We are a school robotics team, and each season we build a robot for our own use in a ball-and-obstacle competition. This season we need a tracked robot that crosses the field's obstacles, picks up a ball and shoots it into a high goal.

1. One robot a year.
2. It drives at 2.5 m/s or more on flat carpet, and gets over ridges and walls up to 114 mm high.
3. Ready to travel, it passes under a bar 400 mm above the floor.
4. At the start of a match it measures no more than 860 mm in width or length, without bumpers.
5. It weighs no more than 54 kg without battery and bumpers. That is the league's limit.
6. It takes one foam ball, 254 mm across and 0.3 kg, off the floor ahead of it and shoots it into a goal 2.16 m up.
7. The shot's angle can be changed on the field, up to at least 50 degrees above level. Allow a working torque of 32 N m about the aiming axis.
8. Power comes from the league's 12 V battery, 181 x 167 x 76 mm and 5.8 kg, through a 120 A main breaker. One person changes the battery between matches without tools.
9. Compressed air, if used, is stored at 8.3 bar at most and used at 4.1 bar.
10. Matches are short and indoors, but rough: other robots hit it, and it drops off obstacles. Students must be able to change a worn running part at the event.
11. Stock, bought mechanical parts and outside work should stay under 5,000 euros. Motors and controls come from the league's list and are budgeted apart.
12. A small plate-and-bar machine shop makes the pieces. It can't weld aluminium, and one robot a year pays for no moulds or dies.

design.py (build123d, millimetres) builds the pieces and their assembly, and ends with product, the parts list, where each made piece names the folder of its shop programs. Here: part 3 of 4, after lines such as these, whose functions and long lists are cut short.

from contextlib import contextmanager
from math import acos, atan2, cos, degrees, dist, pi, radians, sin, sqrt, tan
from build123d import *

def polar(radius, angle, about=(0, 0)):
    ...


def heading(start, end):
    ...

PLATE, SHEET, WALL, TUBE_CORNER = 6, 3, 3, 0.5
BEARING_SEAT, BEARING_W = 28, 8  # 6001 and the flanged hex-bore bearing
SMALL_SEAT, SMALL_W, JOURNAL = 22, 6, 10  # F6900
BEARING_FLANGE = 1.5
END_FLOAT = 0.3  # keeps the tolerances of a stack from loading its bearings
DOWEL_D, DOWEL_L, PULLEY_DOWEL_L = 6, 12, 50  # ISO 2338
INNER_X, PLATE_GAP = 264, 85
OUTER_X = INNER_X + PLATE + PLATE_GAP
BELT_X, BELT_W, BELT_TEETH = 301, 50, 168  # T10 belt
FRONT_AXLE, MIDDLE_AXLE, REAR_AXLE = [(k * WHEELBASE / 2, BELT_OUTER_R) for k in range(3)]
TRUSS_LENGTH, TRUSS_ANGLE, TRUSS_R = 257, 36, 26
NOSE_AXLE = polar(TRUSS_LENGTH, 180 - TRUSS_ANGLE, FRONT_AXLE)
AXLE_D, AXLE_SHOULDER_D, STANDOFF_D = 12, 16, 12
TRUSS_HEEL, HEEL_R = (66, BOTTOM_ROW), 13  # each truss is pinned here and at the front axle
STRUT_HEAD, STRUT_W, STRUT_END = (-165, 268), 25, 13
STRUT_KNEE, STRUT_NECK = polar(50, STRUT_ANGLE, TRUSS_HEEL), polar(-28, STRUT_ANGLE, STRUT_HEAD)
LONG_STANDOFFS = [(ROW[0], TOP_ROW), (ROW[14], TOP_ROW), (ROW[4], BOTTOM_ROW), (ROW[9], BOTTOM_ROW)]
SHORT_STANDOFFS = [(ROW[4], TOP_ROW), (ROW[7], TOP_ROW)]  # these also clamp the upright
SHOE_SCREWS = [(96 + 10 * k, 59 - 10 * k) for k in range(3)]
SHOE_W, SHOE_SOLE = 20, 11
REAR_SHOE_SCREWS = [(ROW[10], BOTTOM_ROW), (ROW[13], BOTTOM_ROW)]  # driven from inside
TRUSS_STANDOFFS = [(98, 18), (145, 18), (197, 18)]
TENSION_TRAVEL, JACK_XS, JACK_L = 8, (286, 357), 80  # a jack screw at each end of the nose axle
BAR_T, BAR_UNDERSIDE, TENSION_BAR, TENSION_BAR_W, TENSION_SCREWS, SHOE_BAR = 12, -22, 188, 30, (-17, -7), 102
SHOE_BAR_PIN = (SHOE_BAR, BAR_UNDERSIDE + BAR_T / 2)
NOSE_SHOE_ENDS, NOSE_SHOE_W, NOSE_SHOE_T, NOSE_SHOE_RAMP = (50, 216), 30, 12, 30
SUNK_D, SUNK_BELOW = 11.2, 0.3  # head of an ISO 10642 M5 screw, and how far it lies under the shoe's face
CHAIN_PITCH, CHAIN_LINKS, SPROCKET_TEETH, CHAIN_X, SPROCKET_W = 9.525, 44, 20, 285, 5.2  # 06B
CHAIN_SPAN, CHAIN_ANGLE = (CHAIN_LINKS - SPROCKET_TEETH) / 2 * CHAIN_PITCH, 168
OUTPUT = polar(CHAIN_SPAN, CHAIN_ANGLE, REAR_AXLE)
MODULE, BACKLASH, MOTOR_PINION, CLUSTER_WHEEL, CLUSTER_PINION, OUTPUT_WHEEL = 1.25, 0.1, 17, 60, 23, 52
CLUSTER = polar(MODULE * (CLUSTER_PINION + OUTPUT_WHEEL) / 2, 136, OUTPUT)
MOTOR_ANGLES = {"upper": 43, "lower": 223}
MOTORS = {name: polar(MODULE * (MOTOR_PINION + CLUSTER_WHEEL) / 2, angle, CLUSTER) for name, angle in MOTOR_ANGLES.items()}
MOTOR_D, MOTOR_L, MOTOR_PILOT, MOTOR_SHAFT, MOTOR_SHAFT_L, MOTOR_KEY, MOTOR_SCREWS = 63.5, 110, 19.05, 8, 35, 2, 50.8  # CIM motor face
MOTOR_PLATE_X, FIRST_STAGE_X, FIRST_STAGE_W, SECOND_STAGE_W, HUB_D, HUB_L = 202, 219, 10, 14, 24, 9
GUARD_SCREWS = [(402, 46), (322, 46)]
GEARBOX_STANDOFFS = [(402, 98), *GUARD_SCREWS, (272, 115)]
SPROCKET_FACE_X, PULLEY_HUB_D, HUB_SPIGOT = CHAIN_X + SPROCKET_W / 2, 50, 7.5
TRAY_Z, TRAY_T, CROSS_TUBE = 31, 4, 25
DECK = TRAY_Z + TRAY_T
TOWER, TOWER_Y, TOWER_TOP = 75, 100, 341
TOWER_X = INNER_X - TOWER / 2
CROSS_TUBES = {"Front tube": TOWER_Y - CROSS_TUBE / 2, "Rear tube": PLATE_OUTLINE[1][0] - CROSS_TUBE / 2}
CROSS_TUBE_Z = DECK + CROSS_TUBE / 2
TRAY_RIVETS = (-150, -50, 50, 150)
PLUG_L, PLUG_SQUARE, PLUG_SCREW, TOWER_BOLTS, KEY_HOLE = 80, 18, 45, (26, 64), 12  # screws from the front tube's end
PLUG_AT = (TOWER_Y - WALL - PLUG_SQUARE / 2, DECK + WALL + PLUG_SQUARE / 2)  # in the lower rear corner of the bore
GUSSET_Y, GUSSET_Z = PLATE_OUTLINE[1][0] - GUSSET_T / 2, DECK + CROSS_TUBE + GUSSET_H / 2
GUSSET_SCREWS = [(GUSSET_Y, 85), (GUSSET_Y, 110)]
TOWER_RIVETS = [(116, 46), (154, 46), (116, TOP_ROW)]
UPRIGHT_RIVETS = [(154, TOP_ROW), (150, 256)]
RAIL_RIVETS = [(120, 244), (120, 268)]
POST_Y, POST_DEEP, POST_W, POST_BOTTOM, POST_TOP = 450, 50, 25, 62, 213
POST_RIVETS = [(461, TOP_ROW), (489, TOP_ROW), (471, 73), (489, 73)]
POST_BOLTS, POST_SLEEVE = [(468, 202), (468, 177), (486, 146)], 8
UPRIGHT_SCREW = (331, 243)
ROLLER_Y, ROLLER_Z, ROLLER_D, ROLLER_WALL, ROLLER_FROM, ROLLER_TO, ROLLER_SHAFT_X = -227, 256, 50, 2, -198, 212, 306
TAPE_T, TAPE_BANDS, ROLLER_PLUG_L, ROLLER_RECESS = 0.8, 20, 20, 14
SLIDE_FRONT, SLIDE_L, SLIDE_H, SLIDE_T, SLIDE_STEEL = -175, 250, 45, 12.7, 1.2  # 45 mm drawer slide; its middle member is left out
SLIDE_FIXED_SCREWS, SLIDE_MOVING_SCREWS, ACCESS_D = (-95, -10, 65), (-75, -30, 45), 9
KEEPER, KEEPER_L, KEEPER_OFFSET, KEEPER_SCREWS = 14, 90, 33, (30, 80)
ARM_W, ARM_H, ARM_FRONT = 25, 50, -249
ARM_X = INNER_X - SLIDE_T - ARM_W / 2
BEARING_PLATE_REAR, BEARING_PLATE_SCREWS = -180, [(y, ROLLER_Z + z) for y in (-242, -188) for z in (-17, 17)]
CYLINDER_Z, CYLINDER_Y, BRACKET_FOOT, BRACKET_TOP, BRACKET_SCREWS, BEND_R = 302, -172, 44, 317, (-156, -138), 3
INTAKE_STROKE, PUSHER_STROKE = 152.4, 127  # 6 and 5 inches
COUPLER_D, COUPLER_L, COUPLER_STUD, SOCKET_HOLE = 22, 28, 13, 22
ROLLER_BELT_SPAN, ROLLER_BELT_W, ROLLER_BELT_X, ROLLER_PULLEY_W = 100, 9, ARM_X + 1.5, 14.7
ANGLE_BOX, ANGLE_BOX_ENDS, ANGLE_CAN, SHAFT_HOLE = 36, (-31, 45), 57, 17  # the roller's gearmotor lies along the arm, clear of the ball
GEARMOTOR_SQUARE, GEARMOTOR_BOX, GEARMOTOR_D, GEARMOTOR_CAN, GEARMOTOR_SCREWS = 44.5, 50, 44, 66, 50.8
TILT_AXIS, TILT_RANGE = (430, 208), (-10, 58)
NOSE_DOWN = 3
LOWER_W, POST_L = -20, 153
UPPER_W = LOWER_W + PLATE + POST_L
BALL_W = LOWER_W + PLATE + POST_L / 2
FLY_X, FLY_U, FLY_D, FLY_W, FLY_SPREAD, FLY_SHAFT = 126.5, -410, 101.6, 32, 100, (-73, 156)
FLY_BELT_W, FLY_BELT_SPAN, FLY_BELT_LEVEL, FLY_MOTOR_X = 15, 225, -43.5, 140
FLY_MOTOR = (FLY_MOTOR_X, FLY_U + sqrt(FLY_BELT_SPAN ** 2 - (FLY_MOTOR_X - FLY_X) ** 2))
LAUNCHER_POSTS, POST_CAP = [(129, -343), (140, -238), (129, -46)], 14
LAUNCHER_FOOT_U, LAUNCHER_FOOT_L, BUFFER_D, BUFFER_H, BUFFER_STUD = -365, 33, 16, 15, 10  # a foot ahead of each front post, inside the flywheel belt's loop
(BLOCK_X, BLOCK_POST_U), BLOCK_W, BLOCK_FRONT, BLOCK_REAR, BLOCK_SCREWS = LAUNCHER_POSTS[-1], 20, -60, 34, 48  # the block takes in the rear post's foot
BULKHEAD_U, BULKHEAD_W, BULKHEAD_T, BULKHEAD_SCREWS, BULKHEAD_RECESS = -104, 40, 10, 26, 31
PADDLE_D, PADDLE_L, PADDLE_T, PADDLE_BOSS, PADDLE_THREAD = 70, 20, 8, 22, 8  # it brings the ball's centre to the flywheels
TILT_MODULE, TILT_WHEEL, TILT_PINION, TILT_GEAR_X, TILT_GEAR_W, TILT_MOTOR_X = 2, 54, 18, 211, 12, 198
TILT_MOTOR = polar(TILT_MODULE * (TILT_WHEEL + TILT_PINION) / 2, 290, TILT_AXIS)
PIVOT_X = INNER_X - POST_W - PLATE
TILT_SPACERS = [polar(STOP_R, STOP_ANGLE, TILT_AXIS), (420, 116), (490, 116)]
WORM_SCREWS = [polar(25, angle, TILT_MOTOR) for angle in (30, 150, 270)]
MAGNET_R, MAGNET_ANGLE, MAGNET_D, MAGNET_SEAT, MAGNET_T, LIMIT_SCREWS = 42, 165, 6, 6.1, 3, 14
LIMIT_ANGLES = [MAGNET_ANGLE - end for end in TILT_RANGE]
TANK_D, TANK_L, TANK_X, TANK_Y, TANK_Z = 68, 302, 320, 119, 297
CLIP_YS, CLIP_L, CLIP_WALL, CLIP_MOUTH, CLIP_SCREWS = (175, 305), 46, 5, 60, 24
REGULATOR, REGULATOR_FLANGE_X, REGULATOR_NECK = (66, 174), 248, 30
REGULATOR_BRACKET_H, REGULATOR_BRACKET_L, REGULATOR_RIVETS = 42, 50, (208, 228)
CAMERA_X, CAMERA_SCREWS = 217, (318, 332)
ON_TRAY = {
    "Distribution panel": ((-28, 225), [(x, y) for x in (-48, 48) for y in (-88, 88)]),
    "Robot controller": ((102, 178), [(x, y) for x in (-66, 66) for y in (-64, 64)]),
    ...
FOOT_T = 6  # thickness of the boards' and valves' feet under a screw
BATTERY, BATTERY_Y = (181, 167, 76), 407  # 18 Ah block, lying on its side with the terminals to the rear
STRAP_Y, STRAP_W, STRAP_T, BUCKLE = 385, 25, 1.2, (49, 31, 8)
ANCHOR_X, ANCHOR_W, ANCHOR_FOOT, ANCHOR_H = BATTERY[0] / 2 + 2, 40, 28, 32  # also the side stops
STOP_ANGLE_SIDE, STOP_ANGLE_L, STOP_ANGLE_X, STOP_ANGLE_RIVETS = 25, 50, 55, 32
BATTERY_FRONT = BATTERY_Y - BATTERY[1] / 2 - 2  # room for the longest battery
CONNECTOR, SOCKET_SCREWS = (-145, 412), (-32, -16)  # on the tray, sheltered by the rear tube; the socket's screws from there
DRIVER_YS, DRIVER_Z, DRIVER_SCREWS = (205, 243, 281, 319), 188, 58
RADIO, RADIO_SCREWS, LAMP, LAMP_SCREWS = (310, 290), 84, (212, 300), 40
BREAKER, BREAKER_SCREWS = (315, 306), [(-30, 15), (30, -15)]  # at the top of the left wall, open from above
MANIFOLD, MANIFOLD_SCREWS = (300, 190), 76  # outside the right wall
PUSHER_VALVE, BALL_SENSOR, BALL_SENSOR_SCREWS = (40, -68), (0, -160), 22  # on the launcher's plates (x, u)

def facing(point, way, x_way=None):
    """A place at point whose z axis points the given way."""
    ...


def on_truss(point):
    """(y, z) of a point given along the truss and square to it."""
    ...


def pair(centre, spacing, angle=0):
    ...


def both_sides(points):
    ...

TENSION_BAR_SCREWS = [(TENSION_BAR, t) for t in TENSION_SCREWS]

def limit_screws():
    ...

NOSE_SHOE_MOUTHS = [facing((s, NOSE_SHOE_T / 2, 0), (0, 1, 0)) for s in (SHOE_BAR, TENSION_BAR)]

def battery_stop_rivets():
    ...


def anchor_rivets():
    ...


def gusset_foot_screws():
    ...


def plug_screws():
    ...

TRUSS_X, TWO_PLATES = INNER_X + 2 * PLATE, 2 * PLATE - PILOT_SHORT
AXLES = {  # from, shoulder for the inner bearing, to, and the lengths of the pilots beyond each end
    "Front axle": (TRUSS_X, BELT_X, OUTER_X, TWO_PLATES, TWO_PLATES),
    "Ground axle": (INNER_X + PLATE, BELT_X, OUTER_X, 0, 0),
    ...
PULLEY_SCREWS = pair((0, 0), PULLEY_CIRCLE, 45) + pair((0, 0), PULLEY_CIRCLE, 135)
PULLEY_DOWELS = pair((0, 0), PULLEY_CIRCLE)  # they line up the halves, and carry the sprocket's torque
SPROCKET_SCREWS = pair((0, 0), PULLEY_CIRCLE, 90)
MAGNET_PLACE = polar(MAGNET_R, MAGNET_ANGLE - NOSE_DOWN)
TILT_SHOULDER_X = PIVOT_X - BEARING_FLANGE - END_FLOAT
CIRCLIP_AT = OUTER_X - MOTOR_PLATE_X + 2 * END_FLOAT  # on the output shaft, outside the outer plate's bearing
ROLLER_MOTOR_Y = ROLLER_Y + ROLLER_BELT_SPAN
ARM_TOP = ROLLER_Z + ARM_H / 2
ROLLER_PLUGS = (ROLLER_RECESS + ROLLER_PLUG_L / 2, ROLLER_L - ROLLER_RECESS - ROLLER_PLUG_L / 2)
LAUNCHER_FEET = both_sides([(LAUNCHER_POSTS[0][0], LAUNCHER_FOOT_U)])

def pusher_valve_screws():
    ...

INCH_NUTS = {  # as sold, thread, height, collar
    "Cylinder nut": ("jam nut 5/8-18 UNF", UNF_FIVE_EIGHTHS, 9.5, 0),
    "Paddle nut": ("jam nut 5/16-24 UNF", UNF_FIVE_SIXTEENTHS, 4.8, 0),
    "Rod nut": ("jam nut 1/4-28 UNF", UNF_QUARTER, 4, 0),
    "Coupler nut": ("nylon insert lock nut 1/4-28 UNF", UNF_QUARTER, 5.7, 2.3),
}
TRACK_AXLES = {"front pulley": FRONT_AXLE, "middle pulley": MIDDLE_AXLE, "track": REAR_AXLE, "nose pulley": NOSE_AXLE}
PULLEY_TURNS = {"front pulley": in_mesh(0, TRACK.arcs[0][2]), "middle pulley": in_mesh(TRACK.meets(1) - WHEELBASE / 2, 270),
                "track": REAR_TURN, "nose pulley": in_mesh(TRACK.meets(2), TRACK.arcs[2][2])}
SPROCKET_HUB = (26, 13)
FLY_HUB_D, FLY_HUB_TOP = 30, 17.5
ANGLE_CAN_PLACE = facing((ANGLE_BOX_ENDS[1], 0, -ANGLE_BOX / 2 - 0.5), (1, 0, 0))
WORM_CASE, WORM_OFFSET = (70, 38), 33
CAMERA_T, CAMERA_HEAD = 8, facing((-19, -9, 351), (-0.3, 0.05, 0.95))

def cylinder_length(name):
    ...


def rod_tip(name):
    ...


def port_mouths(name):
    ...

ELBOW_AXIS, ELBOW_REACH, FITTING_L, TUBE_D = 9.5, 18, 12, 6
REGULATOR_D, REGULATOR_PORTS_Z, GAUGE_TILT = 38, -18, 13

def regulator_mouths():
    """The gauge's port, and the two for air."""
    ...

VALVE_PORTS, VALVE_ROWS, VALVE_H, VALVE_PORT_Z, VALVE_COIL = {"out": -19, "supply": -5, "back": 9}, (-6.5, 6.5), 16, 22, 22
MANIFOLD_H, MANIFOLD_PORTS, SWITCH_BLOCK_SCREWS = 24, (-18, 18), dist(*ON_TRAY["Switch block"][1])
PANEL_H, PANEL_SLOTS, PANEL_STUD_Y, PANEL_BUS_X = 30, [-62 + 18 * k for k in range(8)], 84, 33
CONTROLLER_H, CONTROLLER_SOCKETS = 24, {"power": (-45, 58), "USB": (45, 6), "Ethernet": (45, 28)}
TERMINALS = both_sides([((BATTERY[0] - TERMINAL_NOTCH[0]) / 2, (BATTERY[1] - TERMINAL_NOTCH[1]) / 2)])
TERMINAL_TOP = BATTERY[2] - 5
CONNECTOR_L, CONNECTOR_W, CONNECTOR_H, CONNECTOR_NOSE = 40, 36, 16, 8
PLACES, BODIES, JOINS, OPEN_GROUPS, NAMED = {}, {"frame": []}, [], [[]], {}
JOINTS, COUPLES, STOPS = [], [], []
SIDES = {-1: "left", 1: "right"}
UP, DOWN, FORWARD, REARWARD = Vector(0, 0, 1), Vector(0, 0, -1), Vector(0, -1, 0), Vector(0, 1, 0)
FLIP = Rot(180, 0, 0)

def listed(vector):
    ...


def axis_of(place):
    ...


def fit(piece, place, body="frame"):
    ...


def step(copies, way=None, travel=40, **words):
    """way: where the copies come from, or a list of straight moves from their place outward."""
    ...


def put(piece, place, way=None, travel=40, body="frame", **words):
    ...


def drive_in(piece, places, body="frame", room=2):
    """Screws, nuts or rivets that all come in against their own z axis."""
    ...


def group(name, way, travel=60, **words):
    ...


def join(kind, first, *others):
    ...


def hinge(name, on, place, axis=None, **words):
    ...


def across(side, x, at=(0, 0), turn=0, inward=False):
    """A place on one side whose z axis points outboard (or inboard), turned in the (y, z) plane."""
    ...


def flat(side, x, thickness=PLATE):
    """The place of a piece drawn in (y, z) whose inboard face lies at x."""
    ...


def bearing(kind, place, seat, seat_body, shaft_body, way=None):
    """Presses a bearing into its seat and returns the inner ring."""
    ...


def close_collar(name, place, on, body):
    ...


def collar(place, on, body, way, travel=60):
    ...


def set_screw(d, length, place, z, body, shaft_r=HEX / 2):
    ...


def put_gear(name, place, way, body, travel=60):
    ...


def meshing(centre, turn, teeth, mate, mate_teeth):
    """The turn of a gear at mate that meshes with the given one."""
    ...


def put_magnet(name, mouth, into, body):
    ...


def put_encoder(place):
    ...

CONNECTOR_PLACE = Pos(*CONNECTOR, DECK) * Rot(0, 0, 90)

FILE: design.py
def build_base():
    under = lambda points: [facing((*p, TRAY_Z), DOWN) for p in points]
    put("Tray", Pos(0, 0, TRAY_Z))
    with group("front tube", UP):
        put("Front tube", Pos(0, CROSS_TUBES["Front tube"], CROSS_TUBE_Z))
        for side in SIDES:
            put("Tube plug", facing((side * INNER_X, *PLUG_AT), (side, 0, 0), REARWARD), Vector(side, 0, 0), PLUG_L + 10)
    drive_in("Button screw M5x20", under(plug_screws()))
    put("Rear tube", Pos(0, CROSS_TUBES["Rear tube"], CROSS_TUBE_Z), UP)
    drive_in("Rivet grip 7", under([(x, y) for x in TRAY_RIVETS for y in CROSS_TUBES.values()]))
    drive_in("Post sleeve", [Pos(*p, DECK) for p in gusset_foot_screws()], room=10)
    step([fit("Gusset", facing((side * INNER_X, GUSSET_Y, GUSSET_Z), (0, side, 0), (-side, 0, 0))) for side in SIDES], UP)
    drive_in("Button screw M5x40", under(gusset_foot_screws()))
    put("Battery stop", Pos(STOP_ANGLE_X, BATTERY_FRONT, DECK) * Rot(0, 0, 180), UP)
    step([fit("Strap anchor", facing((side * ANCHOR_X, STRAP_Y, DECK), UP, (side, 0, 0))) for side in SIDES], UP)
    drive_in("Rivet grip 7", under(battery_stop_rivets() + anchor_rivets()))
    step([fit("Battery socket", CONNECTOR_PLACE), fit("Battery plug", CONNECTOR_PLACE)], UP)
    drive_in("Cap screw M3x20", [CONNECTOR_PLACE * Pos(x, 0, CONNECTOR_H) for x in SOCKET_SCREWS])


def build_side_frame(side):
    hand, out = SIDES[side], Vector(side, 0, 0)
    outboard = lambda x, points: [across(side, x, p) for p in points]
    inboard = lambda x, points: [across(side, x, p, inward=True) for p in points]
    skin = INNER_X + PLATE
    plate = put("Inner plate", flat(side, INNER_X))
    bearing("Hex bearing", across(side, INNER_X, OUTPUT, CHAIN_ANGLE, True), plate, "frame", f"{hand} output shaft")
    NAMED[hand, "cluster bearing"] = bearing("Flanged bearing", across(side, INNER_X, CLUSTER, inward=True), plate, "frame", f"{hand} cluster")
    put(f"{hand.title()} tower", Pos(side * TOWER_X, TOWER_Y + TOWER / 2, 0), UP, 100)
    put("Rear post", Pos(side * (INNER_X - POST_W / 2), POST_Y + POST_DEEP / 2, 0), UP, 70)
    drive_in("Rivet grip 9", outboard(skin, TOWER_RIVETS + POST_RIVETS))
    with group(f"{hand} rail", out):
        put("Rail bar", flat(side, INNER_X))
        slide = across(side, INNER_X, (0, ROLLER_Z), inward=True)
        step([fit("Slide fixed rail", slide), fit("Slide moving rail", slide, "intake")], -out)
        drive_in("Button screw M4x6", inboard(INNER_X - SLIDE_STEEL, [(y, ROLLER_Z) for y in SLIDE_FIXED_SCREWS]))
        levels = [ROLLER_Z - KEEPER_OFFSET, ROLLER_Z + KEEPER_OFFSET]
        step([fit("Slide keeper", Pos(side * (INNER_X - KEEPER / 2), 0, z)) for z in levels], -out)
        drive_in("Cap screw M4x16", outboard(skin, [(y, z) for y in KEEPER_SCREWS for z in levels]))
    drive_in("Rivet grip 9", outboard(skin, RAIL_RIVETS))
    with group(f"{hand} upright", out):
        put(f"{hand.title()} upright", flat(side, skin))
        drivers = [across(side, skin, (y, DRIVER_Z), 90, True) for y in DRIVER_YS]
        step([fit("Motor controller", place) for place in drivers], -out)
        drive_in("Cap screw M4x10", [place * Pos(*p, FOOT_T) for place in drivers for p in pair((0, 0), DRIVER_SCREWS)])
    drive_in("Rivet grip 15", outboard(skin + PLATE, UPRIGHT_RIVETS))
    drive_in("Cap screw M5x12", outboard(skin + PLATE, [UPRIGHT_SCREW]))
    put("Strut", flat(side, skin), out)
    drive_in("Washer screw M5x12", outboard(skin + PLATE, [STRUT_HEAD, STRUT_NECK]))
    drive_in("Button screw M5x20", inboard(INNER_X, [STRUT_KNEE]))
    drive_in("Lock nut M5", outboard(skin + PLATE, [STRUT_KNEE]))
    put("Nose truss", flat(side, skin), out)
    put("Heel standoff", across(side, TRUSS_X, TRUSS_HEEL), out)
    drive_in("Flange bolt M6x20", inboard(INNER_X, [TRUSS_HEEL]))
    step([fit("Gearbox standoff", place) for place in inboard(INNER_X, GEARBOX_STANDOFFS)], -out)
    put("Chain guard", flat(side, skin), out)
    drive_in("Cap screw M5x16", outboard(skin, [p for p in GEARBOX_STANDOFFS if p not in GUARD_SCREWS]))
    drive_in("Cap screw M5x20", outboard(skin + PLATE, GUARD_SCREWS))
    on_nose = [on_truss(p) for p in TRUSS_STANDOFFS]
    step([fit("Long standoff", place) for place in outboard(skin, LONG_STANDOFFS) + outboard(skin + PLATE, on_nose)], out)
    step([fit("Short standoff", place) for place in outboard(skin + PLATE, SHORT_STANDOFFS)], out)
    drive_in("Cap screw M5x16", inboard(INNER_X, LONG_STANDOFFS) + inboard(skin, on_nose))
    drive_in("Cap screw M5x20", inboard(INNER_X, SHORT_STANDOFFS))


def put_axle(side, name):
    kind, centre = {"front pulley": "Front axle", "middle pulley": "Ground axle", "track": "Rear axle", "nose pulley": "Nose axle"}[name], TRACK_AXLES[name]
    put(kind, across(side, AXLES[kind][0], centre), Vector(side, 0, 0))
    drive_in("Hex bolt M6x20" if kind == "Ground axle" else "Flange bolt M6x20", [across(side, INNER_X + PLATE * (kind == "Nose axle"), centre, inward=True)], room=50)


def build_pulley(side, name):
    hand, out = SIDES[side], Vector(side, 0, 0)
    body, middle, centre, turn = f"{hand} {name}", BELT_X + BELT_W / 2, TRACK_AXLES[name], PULLEY_TURNS[name]
    outer, inner = across(side, middle, centre, turn), across(side, middle, centre, turn, True)
    hinge(body, "frame", outer, (1, 0, 0))
    with group(body, out, 90):
        halves = [put("Pulley half", inner, body=body), put("Pulley half", outer, out, body=body)]
        bearing("Ball bearing", outer * Pos(0, 0, BELT_W / 2 - BEARING_W), halves[1], body, "frame")
        if name == "track":
            hub = put("Sprocket hub", across(side, SPROCKET_FACE_X, centre, turn), -out, body=body)
            join("press", hub, halves[0])
            bearing("Ball bearing", across(side, CHAIN_X + BEARING_W, centre, turn, True), hub, body, "frame")
            NAMED[hand, "rear sprocket"] = put("Plate sprocket", across(side, CHAIN_X, centre, turn, True), -out, body=body)
            face, pinned = middle - CHAIN_X + SPROCKET_W / 2, [hub, *halves]
        else:
            bearing("Ball bearing", inner * Pos(0, 0, BELT_W / 2 - BEARING_W), halves[0], body, "frame")
            face, pinned = BELT_W / 2, halves
        for dowel in step([fit("Pulley dowel", inner * Pos(*p, face - PULLEY_DOWEL_L), body) for p in PULLEY_DOWELS], -out, PULLEY_DOWEL_L + 10):
            join("press", dowel, *pinned)
        drive_in("Button screw M5x60", [outer * Pos(*p, BELT_W / 2) for p in PULLEY_SCREWS], body)
        if name == "track":
            drive_in("Button screw M5x16", [inner * Pos(*p, face) for p in SPROCKET_SCREWS], body)
        else:
            drive_in("Lock nut M5", [inner * Pos(*p, face) for p in PULLEY_SCREWS], body)
    put("Nose spacer" if name == "nose pulley" else "Axle spacer", across(side, BELT_X + BELT_W, centre), out)
    NAMED[body] = halves


def build_nose_bars(side):
    """The two cross bars between the trusses, with the nose shoe under them."""
    out, up_truss = Vector(side, 0, 0), 180 - TRUSS_ANGLE
    bar_place = lambda s: across(side, TRUSS_X, on_truss((s, BAR_UNDERSIDE)), up_truss + 180 * (side < 0))
    shoe = across(1, side * (BELT_X + BELT_W / 2), on_truss((0, BAR_UNDERSIDE - NOSE_SHOE_T / 2)), up_truss)
    with group(f"{SIDES[side]} nose bars", out, 100):
        put("Nose shoe", shoe)
        _, bar = step([fit("Tension bar", bar_place(TENSION_BAR)), fit("Shoe bar", bar_place(SHOE_BAR))], -Plane(shoe).y_dir)
        drive_in("Countersunk screw M5x20", [shoe * mouth * Pos(0, 0, -SUNK_BELOW) for mouth in NOSE_SHOE_MOUTHS])
        for x, way in ((TRUSS_X, -out), (TRUSS_X + PLATE_GAP, out)):
            join("press", put("Dowel", across(side, x - DOWEL_L / 2, on_truss(SHOE_BAR_PIN)), way), bar)
    drive_in("Cap screw M5x16", [across(side, INNER_X + PLATE, on_truss(p), inward=True) for p in TENSION_BAR_SCREWS])


def build_tensioner(side):
    """A jack screw at each end pushes the nose axle up its slots and sets it square; a nut locks each."""
    down_truss = Vector(0, *polar(1, -TRUSS_ANGLE))
    for k, x in enumerate(JACK_XS):
        on_screw = lambda s: facing((side * x, *on_truss((s, 0))), down_truss, (0, *polar(1, 90 - TRUSS_ANGLE)))
        with group(f"{SIDES[side]} jack screw {k + 1}", down_truss, JACK_L):
            put(f"Hex bolt M5x{JACK_L}", on_screw(TRUSS_LENGTH - AXLE_SHOULDER_D / 2 - JACK_L))
            put("Nut M5", on_screw(TENSION_BAR - BAR_T / 2), -down_truss, JACK_L)

def build_gearbox(side):
    hand, out = SIDES[side], Vector(side, 0, 0)
    output, cluster = f"{hand} output shaft", f"{hand} cluster"
    face, second = MOTOR_PLATE_X + PLATE, FIRST_STAGE_X + FIRST_STAGE_W + 1
    cluster_turn = meshing(OUTPUT, CHAIN_ANGLE, OUTPUT_WHEEL, CLUSTER, CLUSTER_PINION)
    on_output = lambda x, inward=False: across(side, x, OUTPUT, CHAIN_ANGLE, inward)
    with group(output, -out, 130):
        output_shaft = put("Output shaft", on_output(face + BEARING_FLANGE), body=output)
        output_wheel = put_gear("Output wheel", on_output(second), -out, output)
        collar(on_output(INNER_X - BEARING_FLANGE, True), output_shaft, output, out, 140)
    with group(cluster, -out, 70):
        cluster_shaft = put("Cluster shaft", across(side, face + BEARING_FLANGE + END_FLOAT / 2, CLUSTER, cluster_turn), body=cluster)
        cluster_wheel = put_gear("Cluster wheel", across(side, FIRST_STAGE_X + FIRST_STAGE_W, CLUSTER, cluster_turn, True), -out, cluster)
        cluster_pinion = put_gear("Cluster pinion", across(side, second, CLUSTER, cluster_turn), out, cluster)
    hinge(output, "frame", on_output(second), (1, 0, 0))
    hinge(cluster, "frame", across(side, second, CLUSTER), (1, 0, 0))
    with group(f"{hand} motors", -out, 45):
        plate = put("Motor plate", flat(side, MOTOR_PLATE_X))
        join("press", output_shaft, bearing("Flanged bearing", on_output(face), plate, "frame", output))
        join("press", cluster_shaft, bearing("Flanged bearing", across(side, face, CLUSTER), plate, "frame", cluster), NAMED[hand, "cluster bearing"])
        for name, centre in MOTORS.items():
            rotor, turn = f"{hand} {name} motor", meshing(CLUSTER, cluster_turn, CLUSTER_WHEEL, centre, MOTOR_PINION)
            place = across(side, MOTOR_PLATE_X, centre, MOTOR_ANGLES[name])
            case, _, shaft_copy = step([fit("Drive motor", place), fit("Drive motor end bell", place), fit("Drive motor shaft", across(side, MOTOR_PLATE_X, centre, turn), rotor)], -out)
            drive_in("Motor screw", [place * Pos(*p, PLATE) for p in pair((0, 0), MOTOR_SCREWS, 90)])
            pinion = put_gear("Motor pinion", across(side, FIRST_STAGE_X, centre, turn), out, rotor)
            hinge(rotor, "frame", place, (1, 0, 0))
            COUPLES.append({"follows": rotor, "drive": cluster, "ratio": -CLUSTER_WHEEL / MOTOR_PINION, "between": [pinion, cluster_wheel]})
            NAMED[rotor] = [case, shaft_copy]
    drive_in("Cap screw M5x16", [across(side, MOTOR_PLATE_X, p, inward=True) for p in GEARBOX_STANDOFFS])
    put_magnet("Encoder magnet", on_output(face + BEARING_FLANGE - SMALL_W, True), output_shaft, output)
    put_encoder(across(side, MOTOR_PLATE_X, OUTPUT, 45, True))
    NAMED[hand, "front sprocket"] = put("Hub sprocket", on_output(CHAIN_X), out, 110, output)
    set_screw(5, 6, on_output(CHAIN_X), SPROCKET_HUB[1] - 2, output)
    COUPLES.append({"follows": cluster, "drive": output, "ratio": -OUTPUT_WHEEL / CLUSTER_PINION, "between": [cluster_pinion, output_wheel]})


def close_track(side):
    hand, out = SIDES[side], Vector(side, 0, 0)
    outboard = lambda x, points: [across(side, x, p) for p in points]
    skin = OUTER_X + PLATE
    chain = put("Chain", across(1, side * CHAIN_X), in_place="wound")
    COUPLES.append({"follows": f"{hand} output shaft", "drive": f"{hand} track", "between": [NAMED[hand, "front sprocket"], NAMED[hand, "rear sprocket"]], "belt": chain})
    # With the nose axle slack, the endless belt is laid round the four pulleys and slides on with them
    belt, _ = step([fit("Track belt", flat(side, BELT_X, BELT_W)), fit("Track grip", flat(side, BELT_X, BELT_W))], in_place="wound")
    for name in ("front pulley", "middle pulley", "nose pulley"):
        COUPLES.extend({"follows": f"{hand} {name}", "drive": f"{hand} track", "between": list(halves), "belt": belt} for halves in zip(NAMED[f"{hand} {name}"], NAMED[f"{hand} track"]))
    with group(f"{hand} outer plate", out):
        plate = put("Outer plate", flat(side, OUTER_X))
        bearing("Hex bearing", across(side, skin, OUTPUT, CHAIN_ANGLE), plate, "frame", f"{hand} output shaft")
        step([fit(name, flat(side, OUTER_X - SHOE_W, SHOE_W)) for name in ("Track shoe", "Rear shoe")], -out)
        drive_in("Black cap screw M4x16", outboard(skin, SHOE_SCREWS))
        drive_in("Cap screw M5x25", [across(side, OUTER_X - SHOE_W, p, inward=True) for p in REAR_SHOE_SCREWS])
    drive_in("Cap screw M5x16", outboard(skin, LONG_STANDOFFS + SHORT_STANDOFFS))
    put("Circlip", across(side, MOTOR_PLATE_X + PLATE + BEARING_FLANGE + CIRCLIP_AT, OUTPUT), Vector(0, 0, side), 30, f"{hand} output shaft")
    drive_in("Hex bolt M6x20", outboard(skin, [MIDDLE_AXLE]))
    put("Nose truss", flat(side, skin), out)
    drive_in("Flange bolt M6x20", outboard(skin, [REAR_AXLE]) + outboard(skin + PLATE, [FRONT_AXLE, TRUSS_HEEL, NOSE_AXLE]))
    drive_in("Cap screw M5x16", outboard(skin + PLATE, [on_truss(p) for p in TRUSS_STANDOFFS + TENSION_BAR_SCREWS]))


def build_track_module(side):
    """Built on the bench as far as the axles; pulleys and belt go on, and come off, from outside."""
    with group(f"{SIDES[side]} module", Vector(side, 0, 0), 200):
        build_side_frame(side)
        build_gearbox(side)
        build_nose_bars(side)
        for name in TRACK_AXLES:
            put_axle(side, name)
    drive_in("Cap screw M6x16", [across(side, INNER_X + PLATE, PLUG_AT)], room=90)
    drive_in("Cap screw M6x20", [across(side, INNER_X + PLATE, p) for p in GUSSET_SCREWS], room=90)
    drive_in("Cap screw M6x20", [facing((side * (INNER_X - x), TOWER_Y + WALL, PLUG_AT[1]), REARWARD) for x in TOWER_BOLTS], room=TOWER)
    for name in TRACK_AXLES:
        build_pulley(side, name)
    build_tensioner(side)
    close_track(side)


def on_tray(name):
    return Pos(*ON_TRAY[name][0], DECK)


def put_gauge(place, way, travel=40):
    join("press", *step([fit("Gauge", place), fit("Gauge dial", place)], way, travel))  # the pointer sits tight on its arbor, as bought


BREAKER_PLACE, MANIFOLD_PLACE = across(-1, INNER_X + PLATE, BREAKER, inward=True), across(1, INNER_X + 2 * PLATE, MANIFOLD)


def build_bay():
    for name, (_, screws) in ON_TRAY.items():
        put(name, on_tray(name), [UP * 90, Vector(-on_tray(name).position.X, 0, 0)] if "module" in name or "regulator" in name else UP, 120)
        drive_in("Cap screw M4x10", [on_tray(name) * Pos(*p, FOOT_T) for p in screws])
    put("Pressure switch", on_tray("Switch block") * Pos(0, 0, MANIFOLD_H), UP)
    step([fit("Main breaker", BREAKER_PLACE), fit("Breaker button", BREAKER_PLACE * Pos(0, 12, 0))], axis_of(BREAKER_PLACE))
    drive_in("Cap screw M4x10", [BREAKER_PLACE * Pos(*p, FOOT_T) for p in BREAKER_SCREWS])


def put_battery():
    """Last of all and without a tool, as between matches: in over the rear tube, down, and the buckle shut."""
    put("Battery", Pos(0, BATTERY_Y, DECK), [UP * (CROSS_TUBE + 1), REARWARD * (BATTERY[1] + 60)])
    for side in SIDES:
        put("Battery strap", facing((0, STRAP_Y, DECK), UP, (side, 0, 0)), in_place="threaded")
    put("Strap buckle", Pos(0, STRAP_Y, DECK + BATTERY[2]), [UP * 10, REARWARD * 160])


LAUNCHER = Pos(0, *TILT_AXIS) * Rot(NOSE_DOWN, 0, 0)
LAUNCHER_UP, SHOT = axis_of(LAUNCHER), -Plane(LAUNCHER).y_dir
PUSHER = LAUNCHER * facing((0, BULKHEAD_U + cylinder_length("Pusher"), BALL_W), FORWARD, (1, 0, 0))
PUSHER_VALVE_PLACE = LAUNCHER * Pos(*PUSHER_VALVE, UPPER_W) * Rot(0, 0, 90) * FLIP
PUSHER_ELBOWS = [PUSHER * mouth * Rot(0, 0, 90) for mouth in port_mouths("Pusher")]


def above(at, w, turn=0):
    return LAUNCHER * Pos(*at, w) * Rot(0, 0, turn)


def below(at, w, turn=0):
    return above(at, w, turn) * FLIP


def put_gearmotor(name, place, output_place, body, output_body, way, can=Pos()):
    case, _, output = step([fit(f"{name} gearbox", place, body), fit(f"{name} motor", place * can, body), fit(f"{name} gearbox output", output_place, output_body)], way, 60)
    return [case, output]


def build_flywheels(side, lower_plate):
    """Returns what the upper plate's step needs to finish this side."""
    hand = SIDES[side]
    wheels, motor = f"{hand} flywheels", f"{hand} flywheel motor"
    centre, motor_centre = (side * FLY_X, FLY_U), (side * FLY_MOTOR[0], FLY_MOTOR[1])
    turn, top = heading(centre, motor_centre), LOWER_W + PLATE
    bearing("Hex bearing", above(centre, top, turn), lower_plate, "launcher", wheels)
    NAMED[motor] = put_gearmotor("Flywheel", below(motor_centre, top, side * 45), below(motor_centre, top, turn), "launcher", motor, LAUNCHER_UP)
    drive_in("Washer screw M5x12", [below(p, LOWER_W) for p in pair(motor_centre, GEARMOTOR_SCREWS, side * 45)], "launcher")
    with group(wheels, LAUNCHER_UP, 80):
        bar = put("Flywheel shaft", above(centre, FLY_SHAFT[0], turn), body=wheels)
        for place in (above(centre, BALL_W - FLY_SPREAD / 2, turn), below(centre, BALL_W + FLY_SPREAD / 2, turn)):
            collar(place * Pos(0, 0, FLY_HUB_TOP), bar, wheels, -axis_of(place), 120)
            step([fit("Flywheel", place, wheels), fit("Flywheel hub", place, wheels)], -axis_of(place), 120)
    collar(below(centre, top + BEARING_FLANGE - BEARING_W, turn), bar, wheels, -LAUNCHER_UP)
    pulleys = []
    for at, body, way_up in ((centre, wheels, above), (motor_centre, motor, below)):
        pulleys.append(put("Flywheel pulley", way_up(at, FLY_BELT_LEVEL, turn), -LAUNCHER_UP, 45, body))
        set_screw(4, 6, way_up(at, FLY_BELT_LEVEL, turn), 0, body)
        hinge(body, "launcher", above(at, 0))
    return bar, pulleys, centre, turn


def build_tilt_drive(tilt_shaft):
    left, right = Vector(-1, 0, 0), Vector(1, 0, 0)
    wheel_place = across(1, -TILT_GEAR_X - TILT_GEAR_W, TILT_AXIS, NOSE_DOWN)
    wheel = put_gear("Tilt wheel", wheel_place, left, "launcher")
    put_magnet("Magnet", wheel_place * Pos(*MAGNET_PLACE, 0) * FLIP, wheel, "launcher")
    for side, hand in SIDES.items():
        with group(f"{hand} pivot plate", Vector(side, 0, 0)):
            plate = put(f"{hand.title()} pivot plate", flat(side, PIVOT_X))
            join("press", tilt_shaft, bearing("Flanged bearing", across(side, PIVOT_X, TILT_AXIS, inward=True), plate, "frame", "launcher"))
            if side < 0:
                step([fit("Limit switch", across(side, PIVOT_X, polar(MAGNET_R, angle, TILT_AXIS), angle + 90, True)) for angle in LIMIT_ANGLES], right)
                drive_in("Cap screw M3x12", [across(side, PIVOT_X + PLATE, p) for p in limit_screws()])
    put_magnet("Encoder magnet", across(1, TILT_SHOULDER_X + SMALL_W, TILT_AXIS), tilt_shaft, "launcher")
    put_encoder(across(1, PIVOT_X + PLATE, TILT_AXIS, 90))
    spacers = step([fit("Tilt spacer", across(-1, PIVOT_X, p, inward=True)) for p in TILT_SPACERS], right, 30)
    turn = meshing(TILT_AXIS, NOSE_DOWN, TILT_WHEEL, TILT_MOTOR, TILT_PINION)
    with group("tilt motor", [right * 10, DOWN * 60]):
        put("Tilt motor plate", flat(-1, TILT_MOTOR_X))
        NAMED["tilt motor"] = step([fit("Tilt gearmotor", across(1, -TILT_MOTOR_X, TILT_MOTOR)), fit("Tilt gearmotor output", across(-1, TILT_MOTOR_X, TILT_MOTOR, turn), "tilt motor")], right)
        drive_in("Button screw M5x12", [across(-1, TILT_MOTOR_X + PLATE, p) for p in WORM_SCREWS])
        pinion = put_gear("Tilt pinion", across(-1, TILT_GEAR_X, TILT_MOTOR, turn), left, "tilt motor")
    step([fit("Cap screw M5x40", across(-1, TILT_MOTOR_X, p, inward=True)) for p in TILT_SPACERS], [right * 100, DOWN * 120])
    hinge("tilt motor", "frame", across(-1, TILT_MOTOR_X, TILT_MOTOR))
    COUPLES.append({"follows": "tilt motor", "drive": "tilt", "ratio": -TILT_WHEEL / TILT_PINION, "between": [pinion, wheel]})
    STOPS.extend({"joint": "tilt", "at": end, "between": [wheel, spacers[0]]} for end in TILT_RANGE)


def build_pusher():
    put("Bulkhead", LAUNCHER * facing((0, BULKHEAD_U, BALL_W), FORWARD, (1, 0, 0)), LAUNCHER_UP, body="launcher")
    drive_in("Washer screw M5x16", [below(p, LOWER_W) for p in pair((0, BULKHEAD_U), BULKHEAD_SCREWS)], "launcher")
    NAMED["pusher"] = step([fit("Pusher cylinder", PUSHER, "launcher"), fit("Pusher rod", PUSHER, "pusher")], -SHOT, 60)
    drive_in("Cylinder nut", [PUSHER * Pos(0, 0, cylinder_length("Pusher") + BULKHEAD_T / 2)], "launcher", 20)
    paddle_seat = PUSHER * Pos(0, 0, rod_tip("Pusher") - PADDLE_THREAD)
    drive_in("Paddle nut", [paddle_seat * Pos(0, 0, -INCH_NUTS["Paddle nut"][2])], "pusher")
    put("Paddle", paddle_seat * Pos(0, 0, PADDLE_L) * FLIP, SHOT, body="pusher")
    step([fit("White elbow", place, "launcher") for place in PUSHER_ELBOWS], LAUNCHER_UP, 20)
    JOINTS.append({"name": "pusher", "type": "slide", "on": "launcher", "moves": "pusher", "at": listed(PUSHER.position), "axis": listed(SHOT), "range": [0, PUSHER_STROKE]})
    STOPS.extend({"joint": "pusher", "at": end, "between": NAMED["pusher"]} for end in (0, PUSHER_STROKE))


def build_feet():
    step([fit("Launcher foot", below(p, LOWER_W), "launcher") for p in LAUNCHER_FEET], -LAUNCHER_UP)
    drive_in("Washer screw M5x16", [above(p, LOWER_W + PLATE) for p in LAUNCHER_FEET], "launcher")
    buffers = drive_in("Buffer", [below(p, LOWER_W - LAUNCHER_FOOT_L) for p in LAUNCHER_FEET], "launcher")
    STOPS.extend({"joint": "tilt", "at": TILT_RANGE[0], "between": [buffer, "Front tube-1"]} for buffer in buffers)


def build_launcher():
    top, roof, posts = LOWER_W + PLATE, UPPER_W + PLATE, both_sides(LAUNCHER_POSTS)
    capped, plain = posts[::3], [p for k, p in enumerate(posts) if k % 3]
    hinge("tilt", "frame", LAUNCHER, (-1, 0, 0), moves="launcher", range=list(TILT_RANGE))
    with group("launcher", UP, 300):
        lower = put("Lower launcher plate", above((0, 0), LOWER_W), body="launcher")
        blocks = [across(1, side * BLOCK_X, TILT_AXIS, NOSE_DOWN) for side in SIDES]
        step([fit("Pivot block", place, "launcher") for place in blocks], LAUNCHER_UP)
        drive_in("Washer screw M6x20", [below(p, LOWER_W) for p in both_sides(pair((BLOCK_X, 0), BLOCK_SCREWS, 90))], "launcher")
        tilt_shaft = put("Tilt shaft", across(1, TILT_SHOULDER_X, TILT_AXIS, NOSE_DOWN, True), Vector(-1, 0, 0), 400, "launcher")
        for place in blocks:
            set_screw(5, 6, place, 0, "launcher")
        put("Ball sensor", above(BALL_SENSOR, top), LAUNCHER_UP, body="launcher")
        drive_in("Cap screw M3x12", [below(p, LOWER_W) for p in pair(BALL_SENSOR, BALL_SENSOR_SCREWS)], "launcher")
        build_pusher()
        build_feet()
        step([fit("Launcher post", above(p, top), "launcher") for p in posts], LAUNCHER_UP)
        step([fit("Post cap", below(p, LOWER_W), "launcher") for p in capped], -LAUNCHER_UP)
        drive_in("Cap screw M5x30", [below(p, LOWER_W - POST_CAP) for p in capped], "launcher")
        drive_in("Washer screw M5x16", [below(p, LOWER_W) for p in plain], "launcher")
        sides = {side: build_flywheels(side, lower) for side in SIDES}
        with group("upper plate", LAUNCHER_UP):
            upper = put("Upper launcher plate", below((0, 0), roof, 180), body="launcher")
            for side, (_, _, centre, turn) in sides.items():
                bearing("Hex bearing", below(centre, UPPER_W, turn), upper, "launcher", f"{SIDES[side]} flywheels")
            put("Pusher valve", PUSHER_VALVE_PLACE, -LAUNCHER_UP, body="launcher")
            drive_in("Cap screw M4x20", [below(p, UPPER_W - FOOT_T) for p in pusher_valve_screws()], "launcher")
            drive_in("Lock nut M4", [above(p, roof) for p in pusher_valve_screws()], "launcher")
        step([fit("Post cap", above(p, roof), "launcher") for p in capped], LAUNCHER_UP)
        drive_in("Cap screw M5x30", [above(p, roof + POST_CAP) for p in capped], "launcher")
        drive_in("Washer screw M5x16", [above(p, roof) for p in plain + pair((0, BULKHEAD_U), BULKHEAD_SCREWS)], "launcher")
        for side, (bar, pulleys, centre, turn) in sides.items():
            wheels = f"{SIDES[side]} flywheels"
            collar(above(centre, UPPER_W - BEARING_FLANGE + BEARING_W, turn), bar, wheels, LAUNCHER_UP)
            # The endless belt slides on together with its two pulleys
            belt = put("Flywheel belt", above(centre, FLY_BELT_LEVEL, turn), body="launcher", in_place="wound")
            COUPLES.append({"follows": f"{SIDES[side]} flywheel motor", "drive": wheels, "between": pulleys[::-1], "belt": belt})
        build_tilt_drive(tilt_shaft)
    for side in SIDES:
        drive_in("Post sleeve", [across(side, INNER_X - POST_W, p) for p in POST_BOLTS], room=10)
        drive_in("Button screw M5x30", [across(side, INNER_X, p) for p in POST_BOLTS])


ROLLER_AXIS, ROLLER_MOTOR = (ROLLER_Y, ROLLER_Z), (ROLLER_MOTOR_Y, ROLLER_Z)
INTAKE_CYLINDERS = {-1: facing((-ARM_X, CYLINDER_Y, CYLINDER_Z), REARWARD, (-1, 0, 0)), 1: facing((ARM_X, CYLINDER_Y, CYLINDER_Z), REARWARD, DOWN)}
INTAKE_ELBOWS = {side: [place * mouth * Rot(0, 0, turn) for mouth, turn in zip(port_mouths("Intake"), (0, 180))] for side, place in INTAKE_CYLINDERS.items()}


def build_intake():
    inner_wall, outer_wall = ARM_X - ARM_W / 2, ARM_X + ARM_W / 2
    seat, motor_seat = across(-1, ROLLER_BELT_X, ROLLER_AXIS), across(-1, ROLLER_BELT_X, ROLLER_MOTOR)
    for side, hand in SIDES.items():
        out = Vector(side, 0, 0)
        with group(f"{hand} arm", FORWARD, 380):
            tube = put(f"{hand.title()} arm", Pos(side * ARM_X, 0, ROLLER_Z), body="intake")
            NAMED[hand, "arm"] = tube
            drive_in("Rivet nut", [across(side, outer_wall, (y, ROLLER_Z)) for y in SLIDE_MOVING_SCREWS], "intake")
            if side < 0:
                # The belt is laid round both pulleys on the bench, and the three slide into the tube's open end together
                with group("roller belt", FORWARD, ROLLER_BELT_SPAN + 60):
                    roller_pulley, motor_pulley = step([fit("Roller pulley", seat, "roller"), fit("Roller pulley", motor_seat, "roller motor")])
                    belt = put("Roller belt", seat, body="intake", in_place="wound")
                face = across(side, inner_wall, ROLLER_MOTOR)
                NAMED["roller motor"] = put_gearmotor("Roller", face, face, "intake", "roller motor", -out, ANGLE_CAN_PLACE)
                drive_in("Button screw M5x10", [face * Pos(*p, WALL) for p in pair((0, 0), GEARMOTOR_SCREWS)], "intake")
                drive_in("End screw", [motor_seat * Pos(0, 0, ROLLER_PULLEY_W / 2)], "roller motor")
            bearing("Hex bearing", across(side, inner_wall, ROLLER_AXIS, inward=True), tube, "intake", "roller")
            plate = put("Bearing plate", flat(side, outer_wall, SHEET), out, body="intake")
            drive_in("Washer screw M3x8", [across(side, outer_wall + SHEET, p) for p in BEARING_PLATE_SCREWS], "intake")
            bearing("Hex bearing", across(side, outer_wall + SHEET, ROLLER_AXIS), plate, "intake", "roller")
            put("Cylinder bracket", facing((side * ARM_X, CYLINDER_Y - SHEET, ARM_TOP), UP, REARWARD), UP, body="intake")
            drive_in("Washer screw M3x8", [Pos(side * ARM_X, y, ARM_TOP + SHEET) for y in BRACKET_SCREWS], "intake")
            cylinder = INTAKE_CYLINDERS[side]
            NAMED[hand, "cylinder"] = step([fit("Intake cylinder", cylinder, "intake"), fit("Intake rod", cylinder)], REARWARD, 20)
            drive_in("Cylinder nut", [facing((side * ARM_X, CYLINDER_Y - SHEET, CYLINDER_Z), FORWARD, (1, 0, 0))], "intake")
            coupler = facing((side * ARM_X, TOWER_Y, CYLINDER_Z), FORWARD)
            put("Rod nut", coupler * Pos(0, 0, COUPLER_L), REARWARD, 20)
            put("Rod coupler", coupler, REARWARD, 20)
            step([fit("White elbow", place, "intake") for place in INTAKE_ELBOWS[side]], axis_of(INTAKE_ELBOWS[side][0]), 20)
        drive_in("Button screw M4x10", [across(side, outer_wall + SLIDE_STEEL, (y, ROLLER_Z)) for y in SLIDE_MOVING_SCREWS], "intake")
        drive_in("Coupler nut", [facing((side * ARM_X, TOWER_Y + WALL, CYLINDER_Z), REARWARD)])
    tube_place = across(1, ROLLER_FROM, ROLLER_AXIS)
    plugs = [tube_place * Pos(0, 0, z - ROLLER_PLUG_L / 2) for z in ROLLER_PLUGS]
    with group("roller", FORWARD):
        tube = put("Roller tube", tube_place, body="roller")
        for side, place in zip(SIDES, plugs):
            join("glue", put("Roller plug", place, Vector(side, 0, 0), body="roller"), tube)
    keepers = {side: across(side, inner_wall - BEARING_FLANGE, ROLLER_AXIS, inward=True) for side in SIDES}  # these collars keep the inner bearings in their seats
    inner_collars = step([fit("Collar", place, "roller") for place in keepers.values()], FORWARD)
    bar = put("Roller shaft", across(1, -ROLLER_SHAFT_X, ROLLER_AXIS), Vector(1, 0, 0), 2 * ROLLER_SHAFT_X, "roller")
    for side, place, inner_collar in zip(SIDES, plugs, inner_collars):
        set_screw(5, 16, place, ROLLER_PLUG_L / 2, "roller")
        close_collar(inner_collar, keepers[side], bar, "roller")
        collar(across(side, outer_wall + SHEET + BEARING_FLANGE, ROLLER_AXIS), bar, "roller", Vector(side, 0, 0))
    join("glue", put("Roller tape", tube_place, body="roller", in_place="wound"), tube)
    JOINTS.append({"name": "intake", "type": "slide", "on": "frame", "moves": "intake", "at": [0, 0, ROLLER_Z], "axis": listed(FORWARD), "range": [0, INTAKE_STROKE]})
    # Each rod is screwed into its coupler so that the arm meets its tower just before the piston bottoms
    STOPS.append({"joint": "intake", "at": 0, "between": [NAMED["left", "arm"], "Left tower-1"]})
    STOPS.append({"joint": "intake", "at": INTAKE_STROKE, "between": NAMED["left", "cylinder"]})
    hinge("roller", "intake", seat, (1, 0, 0))
    hinge("roller motor", "intake", across(-1, ARM_X, ROLLER_MOTOR), (1, 0, 0))
    COUPLES.append({"follows": "roller motor", "drive": "roller", "between": [motor_pulley, roller_pulley], "belt": belt})


REGULATOR_PLACE = across(1, REGULATOR_FLANGE_X, REGULATOR, 180 - GAUGE_TILT, True)
REGULATOR_ELBOWS = [REGULATOR_PLACE * mouth * Rot(0, 0, turn) for mouth, turn in zip(regulator_mouths()[1:], (225, 135))]


def build_fittings():
    left, right, skin = Vector(-1, 0, 0), Vector(1, 0, 0), INNER_X + 2 * PLATE
    clips = []
    for y in CLIP_YS:
        clips.append(put("Tank clip", facing((-TANK_X, y, TANK_Z), REARWARD, left), left))
        drive_in("Cap screw M4x10", [across(-1, skin + PLATE, p) for p in pair((y, TANK_Z), CLIP_SCREWS, 90)])
    join("clamp", put("Air tank", facing((-TANK_X, TANK_Y, TANK_Z), REARWARD), REARWARD, 220), *clips)
    for y, way in ((TANK_Y, FORWARD), (TANK_Y + TANK_L, REARWARD)):
        put("Straight fitting", facing((-TANK_X, y, TANK_Z), way), way, 20)
    put("Regulator bracket", facing((REGULATOR_FLANGE_X, TOWER_Y, REGULATOR[1]), FORWARD, left), FORWARD, 20)
    drive_in("Rivet grip 6", [facing((x, TOWER_Y - SHEET, REGULATOR[1]), FORWARD) for x in REGULATOR_RIVETS])
    with group("regulator", [right * 48, UP * 20]):
        put("Regulator", REGULATOR_PLACE)
        for place in REGULATOR_ELBOWS:
            put("Black elbow", place, axis_of(place), 20)
    put("Panel nut", REGULATOR_PLACE * Pos(0, 0, SHEET), left, 46)
    gauge = REGULATOR_PLACE * regulator_mouths()[0]
    put_gauge(gauge * Rot(0, 0, 60), axis_of(gauge), 10)
    put("Camera", Pos(CAMERA_X, TOWER_Y, 0), UP)
    drive_in("Black cap screw M4x16", [facing((CAMERA_X, TOWER_Y - CAMERA_T, z), FORWARD) for z in CAMERA_SCREWS])
    drive_in("Lock nut M4", [facing((CAMERA_X, TOWER_Y + WALL, z), REARWARD) for z in CAMERA_SCREWS])
    for name, at, screws in (("Radio", RADIO, RADIO_SCREWS), ("Signal lamp", LAMP, LAMP_SCREWS), ("Manifold", MANIFOLD, MANIFOLD_SCREWS)):
        put(name, across(1, skin, at), right)
        drive_in("Cap screw M4x10", [across(1, skin + FOOT_T, p) for p in pair(at, screws)])
    cock, gauge = [MANIFOLD_PLACE * Pos(x, 0, MANIFOLD_H) for x in MANIFOLD_PORTS]
    put("Vent cock", cock * Rot(0, 0, 90), right)
    put_gauge(gauge, right)


build_base()
for each_side in SIDES:
    build_track_module(each_side)
build_bay()
build_launcher()
build_intake()
build_fittings()
put_battery()


def copies(piece, shape):
    return [place * shape for place in PLACES[piece]]


# Wires and hoses: each runs along straights between its corners, which are rounded.
# Most of their ties, the ring terminals with boots, and the push-in unions between blue tube and coiled hose are left out

CABLES, WIDEST_BEND = [], 45
RED, BLACK_WIRE, BLUE, SPIRAL_WRAP = "red rubber", "black rubber", "#1f3fc8 plastic", "#f4622a plastic"
MAIN_WIRE, MOTOR_WIRE, THIN_WIRE, SIGNAL = 8, 4, 2.5, 3  # 6, 10 and 16 AWG, and jacketed signal cable


def along(body, *corners):
    """A stretch that is tied to one body. Between two stretches the cable hangs free."""
    corners = [Vector(corner) for corner in corners]
    legs = [b - a for a, b in zip(corners, corners[1:])]
    ways = [leg.normalized() for leg in legs]
    needs = [0, *[tan(radians(a.get_angle(b)) / 2) + 1e-3 for a, b in zip(ways, ways[1:])], 0]
    radii = [leg.length / (a + b + 1e-9) for leg, a, b in zip(legs, needs, needs[1:])]
    points = [(corners[0], ways[0])]
    for k in range(1, len(legs)):
        back = needs[k] * min(radii[k - 1], radii[k], WIDEST_BEND)
        points += [(corners[k] - ways[k - 1] * back, ways[k - 1]), (corners[k] + ways[k] * back, ways[k])]
    points.append((corners[-1], ways[-1]))
    return [(body, point, way) for k, (point, way) in enumerate(points) if k + 1 == len(points) or (points[k + 1][0] - point).length > 1]


def coiled(side, strand, strands, turns):
    """One strand of a self-coiling hose, with a quarter bend into the coil and one out of it."""
    line, points = Bezier(*COILS[side]), []
    for k in range(4 * turns + 1):
        share = (k / 4 + strand / strands) / (turns + 1)
        section = Plane(line @ share, (line % share).cross(UP), line % share)
        rim = section.from_local_coords(polar(COIL_R[side], 90 - side * 90 * (k + 1)))
        way = (side * (rim - section.origin).cross(section.z_dir) + section.z_dir * line.length / (2 * pi * (turns + 1))).normalized()
        lead = (way + section.z_dir) * COIL_R[side]
        points += [("frame", rim - lead, section.z_dir)] * (k == 0) + [("frame", rim, way)] + [("frame", rim + lead, section.z_dir)] * (k == 4 * turns)
    return points


def cable(d, finish, points):
    CABLES.append({"d": d, "finish": finish, "through": [[body, [round(v, 1) for v in point], [round(v, 3) for v in way]] for body, point, way in points]})


def twin(d, points, tails=((), ())):
    """A red and a black wire side by side, each with its own tail if their terminals lie apart."""
    for finish, side, tail in zip((RED, BLACK_WIRE), (1, -1), tails):
        shifts = [Vector(1, 1, 1) * side * 0.38 * d for _ in points]
        for end in (0, -1):
            shifts[end] -= points[end][2] * shifts[end].dot(points[end][2])
        cable(d, finish, [(body, point + shift, way) for (body, point, way), shift in zip(points, shifts)] + list(tail))


def spiral_wrap(d, start, end, pitch):
    """A thick bundle on the frame, with the turns of its wrap standing out."""
    start, end = Vector(start), Vector(end)
    section, quarters, r = Plane(start, z_dir=end - start), round(4 * (end - start).length / pitch), d / 2 - pitch / 3
    cable(d - 3, SPIRAL_WRAP, fixed(start, end))
    turns = [section.from_local_coords((*polar(r, 90 * k), k * pitch / 4)) for k in range(-1, quarters + 2)]
    cable(2 * pitch / 3, SPIRAL_WRAP, [("frame", point, (ahead - behind).normalized()) for behind, point, ahead in zip(turns, turns[1:], turns[2:])])


def fixed(*corners):
    return along("frame", *corners)


def tilting(*corners):
    return along("launcher", *[(LAUNCHER * Pos(corner)).position for corner in corners])


def mirrored(side, *corners):
    return [(side * x, y, z) for x, y, z in corners]


def lead_out(place, length):
    """A port's mouth, and a corner straight out from it."""
    return [(place * Pos(0, 0, z)).position for z in (0, length)]


def elbow_out(place, length):
    return [(place * Pos(ELBOW_REACH + x, 0, ELBOW_AXIS)).position for x in (0, length)]


def unit_out(name, x, y, z, length):
    return lead_out(on_tray(name) * Pos(x, y, z), length)


def valve_out(place, name, row, length):
    return lead_out(place * Pos(VALVE_ROWS[row], VALVE_PORTS[name], VALVE_PORT_Z), length)


def panel_out(side, slot, length):
    return unit_out("Distribution panel", side * 49, PANEL_SLOTS[slot], PANEL_H - 4, length)


def header_out(side, y, length):
    return unit_out("Robot controller", side * 66, y, CONTROLLER_H - 8, length)


def driver_out(side, k, end, y, length, x=254):
    """end: -1 for the power terminals underneath, 1 for the bus on top."""
    return lead_out(facing((side * x, DRIVER_YS[k] + y, DRIVER_Z + end * (DRIVER_SCREWS / 2 - 5)), (0, 0, end)), length)


COIL_R = {-1: 18, 1: 14}
COILS = {-1: [(-288, 112, 357), (-308, 92, 347), (-326, 56, 318), (-300, 22, 306)], 1: [(259, 84, 353), (262, 50, 338), (265, 8, 328), (268, -34, 319)]}
# The bay is crossed in two lanes that the ball and the lowered launcher leave free
RIGHT_LOOM = [(60, 232, 95), (165, 232, 96)]  # the thick wrapped bundle to the right wall
LEFT_LOOM = [(0, 232, 97), (-165, 232, 99)]
CROSS_LOOM = [(62, 294, 118), (40, 294, 127), (-95, 294, 127)]
TO_REAR = [(205, 236, 104), (228, 256, 146), (230, 330, 176), (236, 360, 200), (250, 385, 204)]  # along the right wall to its rear edge
TO_LEFT_WALL = [(-184, 232, 102), (-226, 250, 146), (-230, 330, 176)]


def between_motors(x):
    """Forward beside the battery, and up through the gap between a gearbox's two motors."""
    return [(x, 350, 76), (x, 300, 129)]


def to_launcher(x):
    """Leaves the frame downward and hangs in a slack bow up to the lower plate's window, close to the tilt axis."""
    return fixed((x, 300, 147), (x, 312, 140)), [(x, -20, -16), (x, -20, 0)]


def lay_battery_leads():
    """The battery's own leads come out with it; nothing else crosses its way out to the rear."""
    (plug_x, plug_y), level = CONNECTOR, DECK + CONNECTOR_H / 2
    plus, minus = [unit_out("Distribution panel", x, PANEL_STUD_Y, PANEL_H + 5, 64)[::-1] for x in (-16, 16)]
    for finish, (x, y), pole, way in ((RED, TERMINALS[0], 6, [(plug_x + 6, 478, 142)]), (BLACK_WIRE, TERMINALS[1], -6, [(-30, 466, 124), (plug_x - 6, 478, 124)])):
        terminal = lead_out(Pos(x, BATTERY_Y + y, DECK + TERMINAL_TOP), 34)
        cable(MAIN_WIRE, finish, fixed(*terminal, *way, (plug_x + pole, 478, level), (plug_x + pole, plug_y + CONNECTOR_L, level)))
    socket = lambda pole: [(plug_x + pole, plug_y - CONNECTOR_L, level), (plug_x + pole, 355, level), (plug_x + pole, 301, 134)]
    feed, load = [lead_out(BREAKER_PLACE * facing((y, -15.5, 35), FORWARD), length) for y, length in ((-14, 126), (14, 100))]
    cable(MAIN_WIRE, RED, fixed(*socket(6), *feed[::-1]))
    cable(MAIN_WIRE, RED, fixed(*load, (-176, 314, 146), *plus))
    cable(MAIN_WIRE, BLACK_WIRE, fixed(*socket(-6), (-70, 296, 140), *minus))

def lay_motor_leads():
    for k, y in enumerate(DRIVER_YS):
        rise = [(226, 250, 142)] if k > 1 else []
        lane = Vector(0, 4 * k - 6, 5 * (k % 2) - 3)
        twin(MOTOR_WIRE, fixed(*panel_out(-1, k + 4, 34 + 4 * k), *[Vector(-104, 238, 98) + lane] * (k > 0), Vector(-184, 236, 98) + lane, *mirrored(-1, *rise), *driver_out(-1, k, -1, -8, 24)[::-1]))
        twin(MOTOR_WIRE, fixed(*panel_out(1, k + 4, 32), *[Vector(p) + lane * 0.6 for p in RIGHT_LOOM], Vector(186, 232, 97) + lane, *rise, *driver_out(1, k, -1, -8, 24)[::-1]))
    spiral_wrap(24, *RIGHT_LOOM, 15)
    for side, first in ((-1, 1), (1, 0)):
        for k, (name, angle, way) in enumerate((("lower", 160, [(215, 240, 124), (176, 238, 92)]), ("upper", 175, [(226, 286, 146), (176, 300, 141)]))):
            bell = facing((side * (MOTOR_PLATE_X - MOTOR_L + 5.5), *polar(MOTOR_D / 2, angle, MOTORS[name])), (0, *polar(1, angle)))
            twin(MOTOR_WIRE, fixed(*driver_out(side, first + k, -1, 8, 20), *mirrored(side, *way), *lead_out(bell, 24)[::-1]))
    tilt_can = (WORM_OFFSET + TILT_MOTOR[0], TILT_MOTOR[1] + 45 + GEARMOTOR_CAN)
    twin(MOTOR_WIRE, fixed(*driver_out(-1, 3, -1, 8, 18), (-250, 360, 146), (-246, 362, 290), *lead_out(Pos(21 - TILT_MOTOR_X, *tilt_can), 40)[::-1]))
    bow, window = to_launcher(76)
    for k, side in ((2, 1), (3, -1)):
        down = fixed(*driver_out(1, k, -1, 8, 24), (226, 250, 138), (184, 232, 98), (40, 232, 96), (76, 276, 140), (76, 290, 148))
        over = [(76, -20, 22)] if side > 0 else [(76, -20, 16), (-70, -36, 16)]
        up = tilting(window[0], *over, *mirrored(side, (100, -90, 20), (104, -150, 50), (105, -150, 90)))
        twin(MOTOR_WIRE, down[:-1] + bow + up, [tilting(*mirrored(side, (105, -150, 106), (105, -150, 127), (*tag, 127), (*tag, 108))) for tag in pair(FLY_MOTOR, 30, 45)])
    cable(13, SPIRAL_WRAP, bow + tilting(*window))
    cable(11, SPIRAL_WRAP, tilting((86, -42, 21), (100, -90, 20), (104, -150, 50), (105, -150, 96)))
    strand = coiled(-1, 2, 3, 5)
    tail = lead_out(across(-1, ARM_X - ARM_W / 2, ROLLER_MOTOR) * ANGLE_CAN_PLACE * Pos(0, 0, ANGLE_CAN + 4), 30)
    cable(TUBE_D, BLACK_WIRE, fixed(*driver_out(-1, 0, -1, 8, 24), (-214, 196, 140), (-208, 200, 356), (-218, 164, 356)) + strand
          + along("intake", (-266, -50, 288), (-240, -70, 286), (-206, -70, 288), (-206, 10, 296), *tail[::-1]))
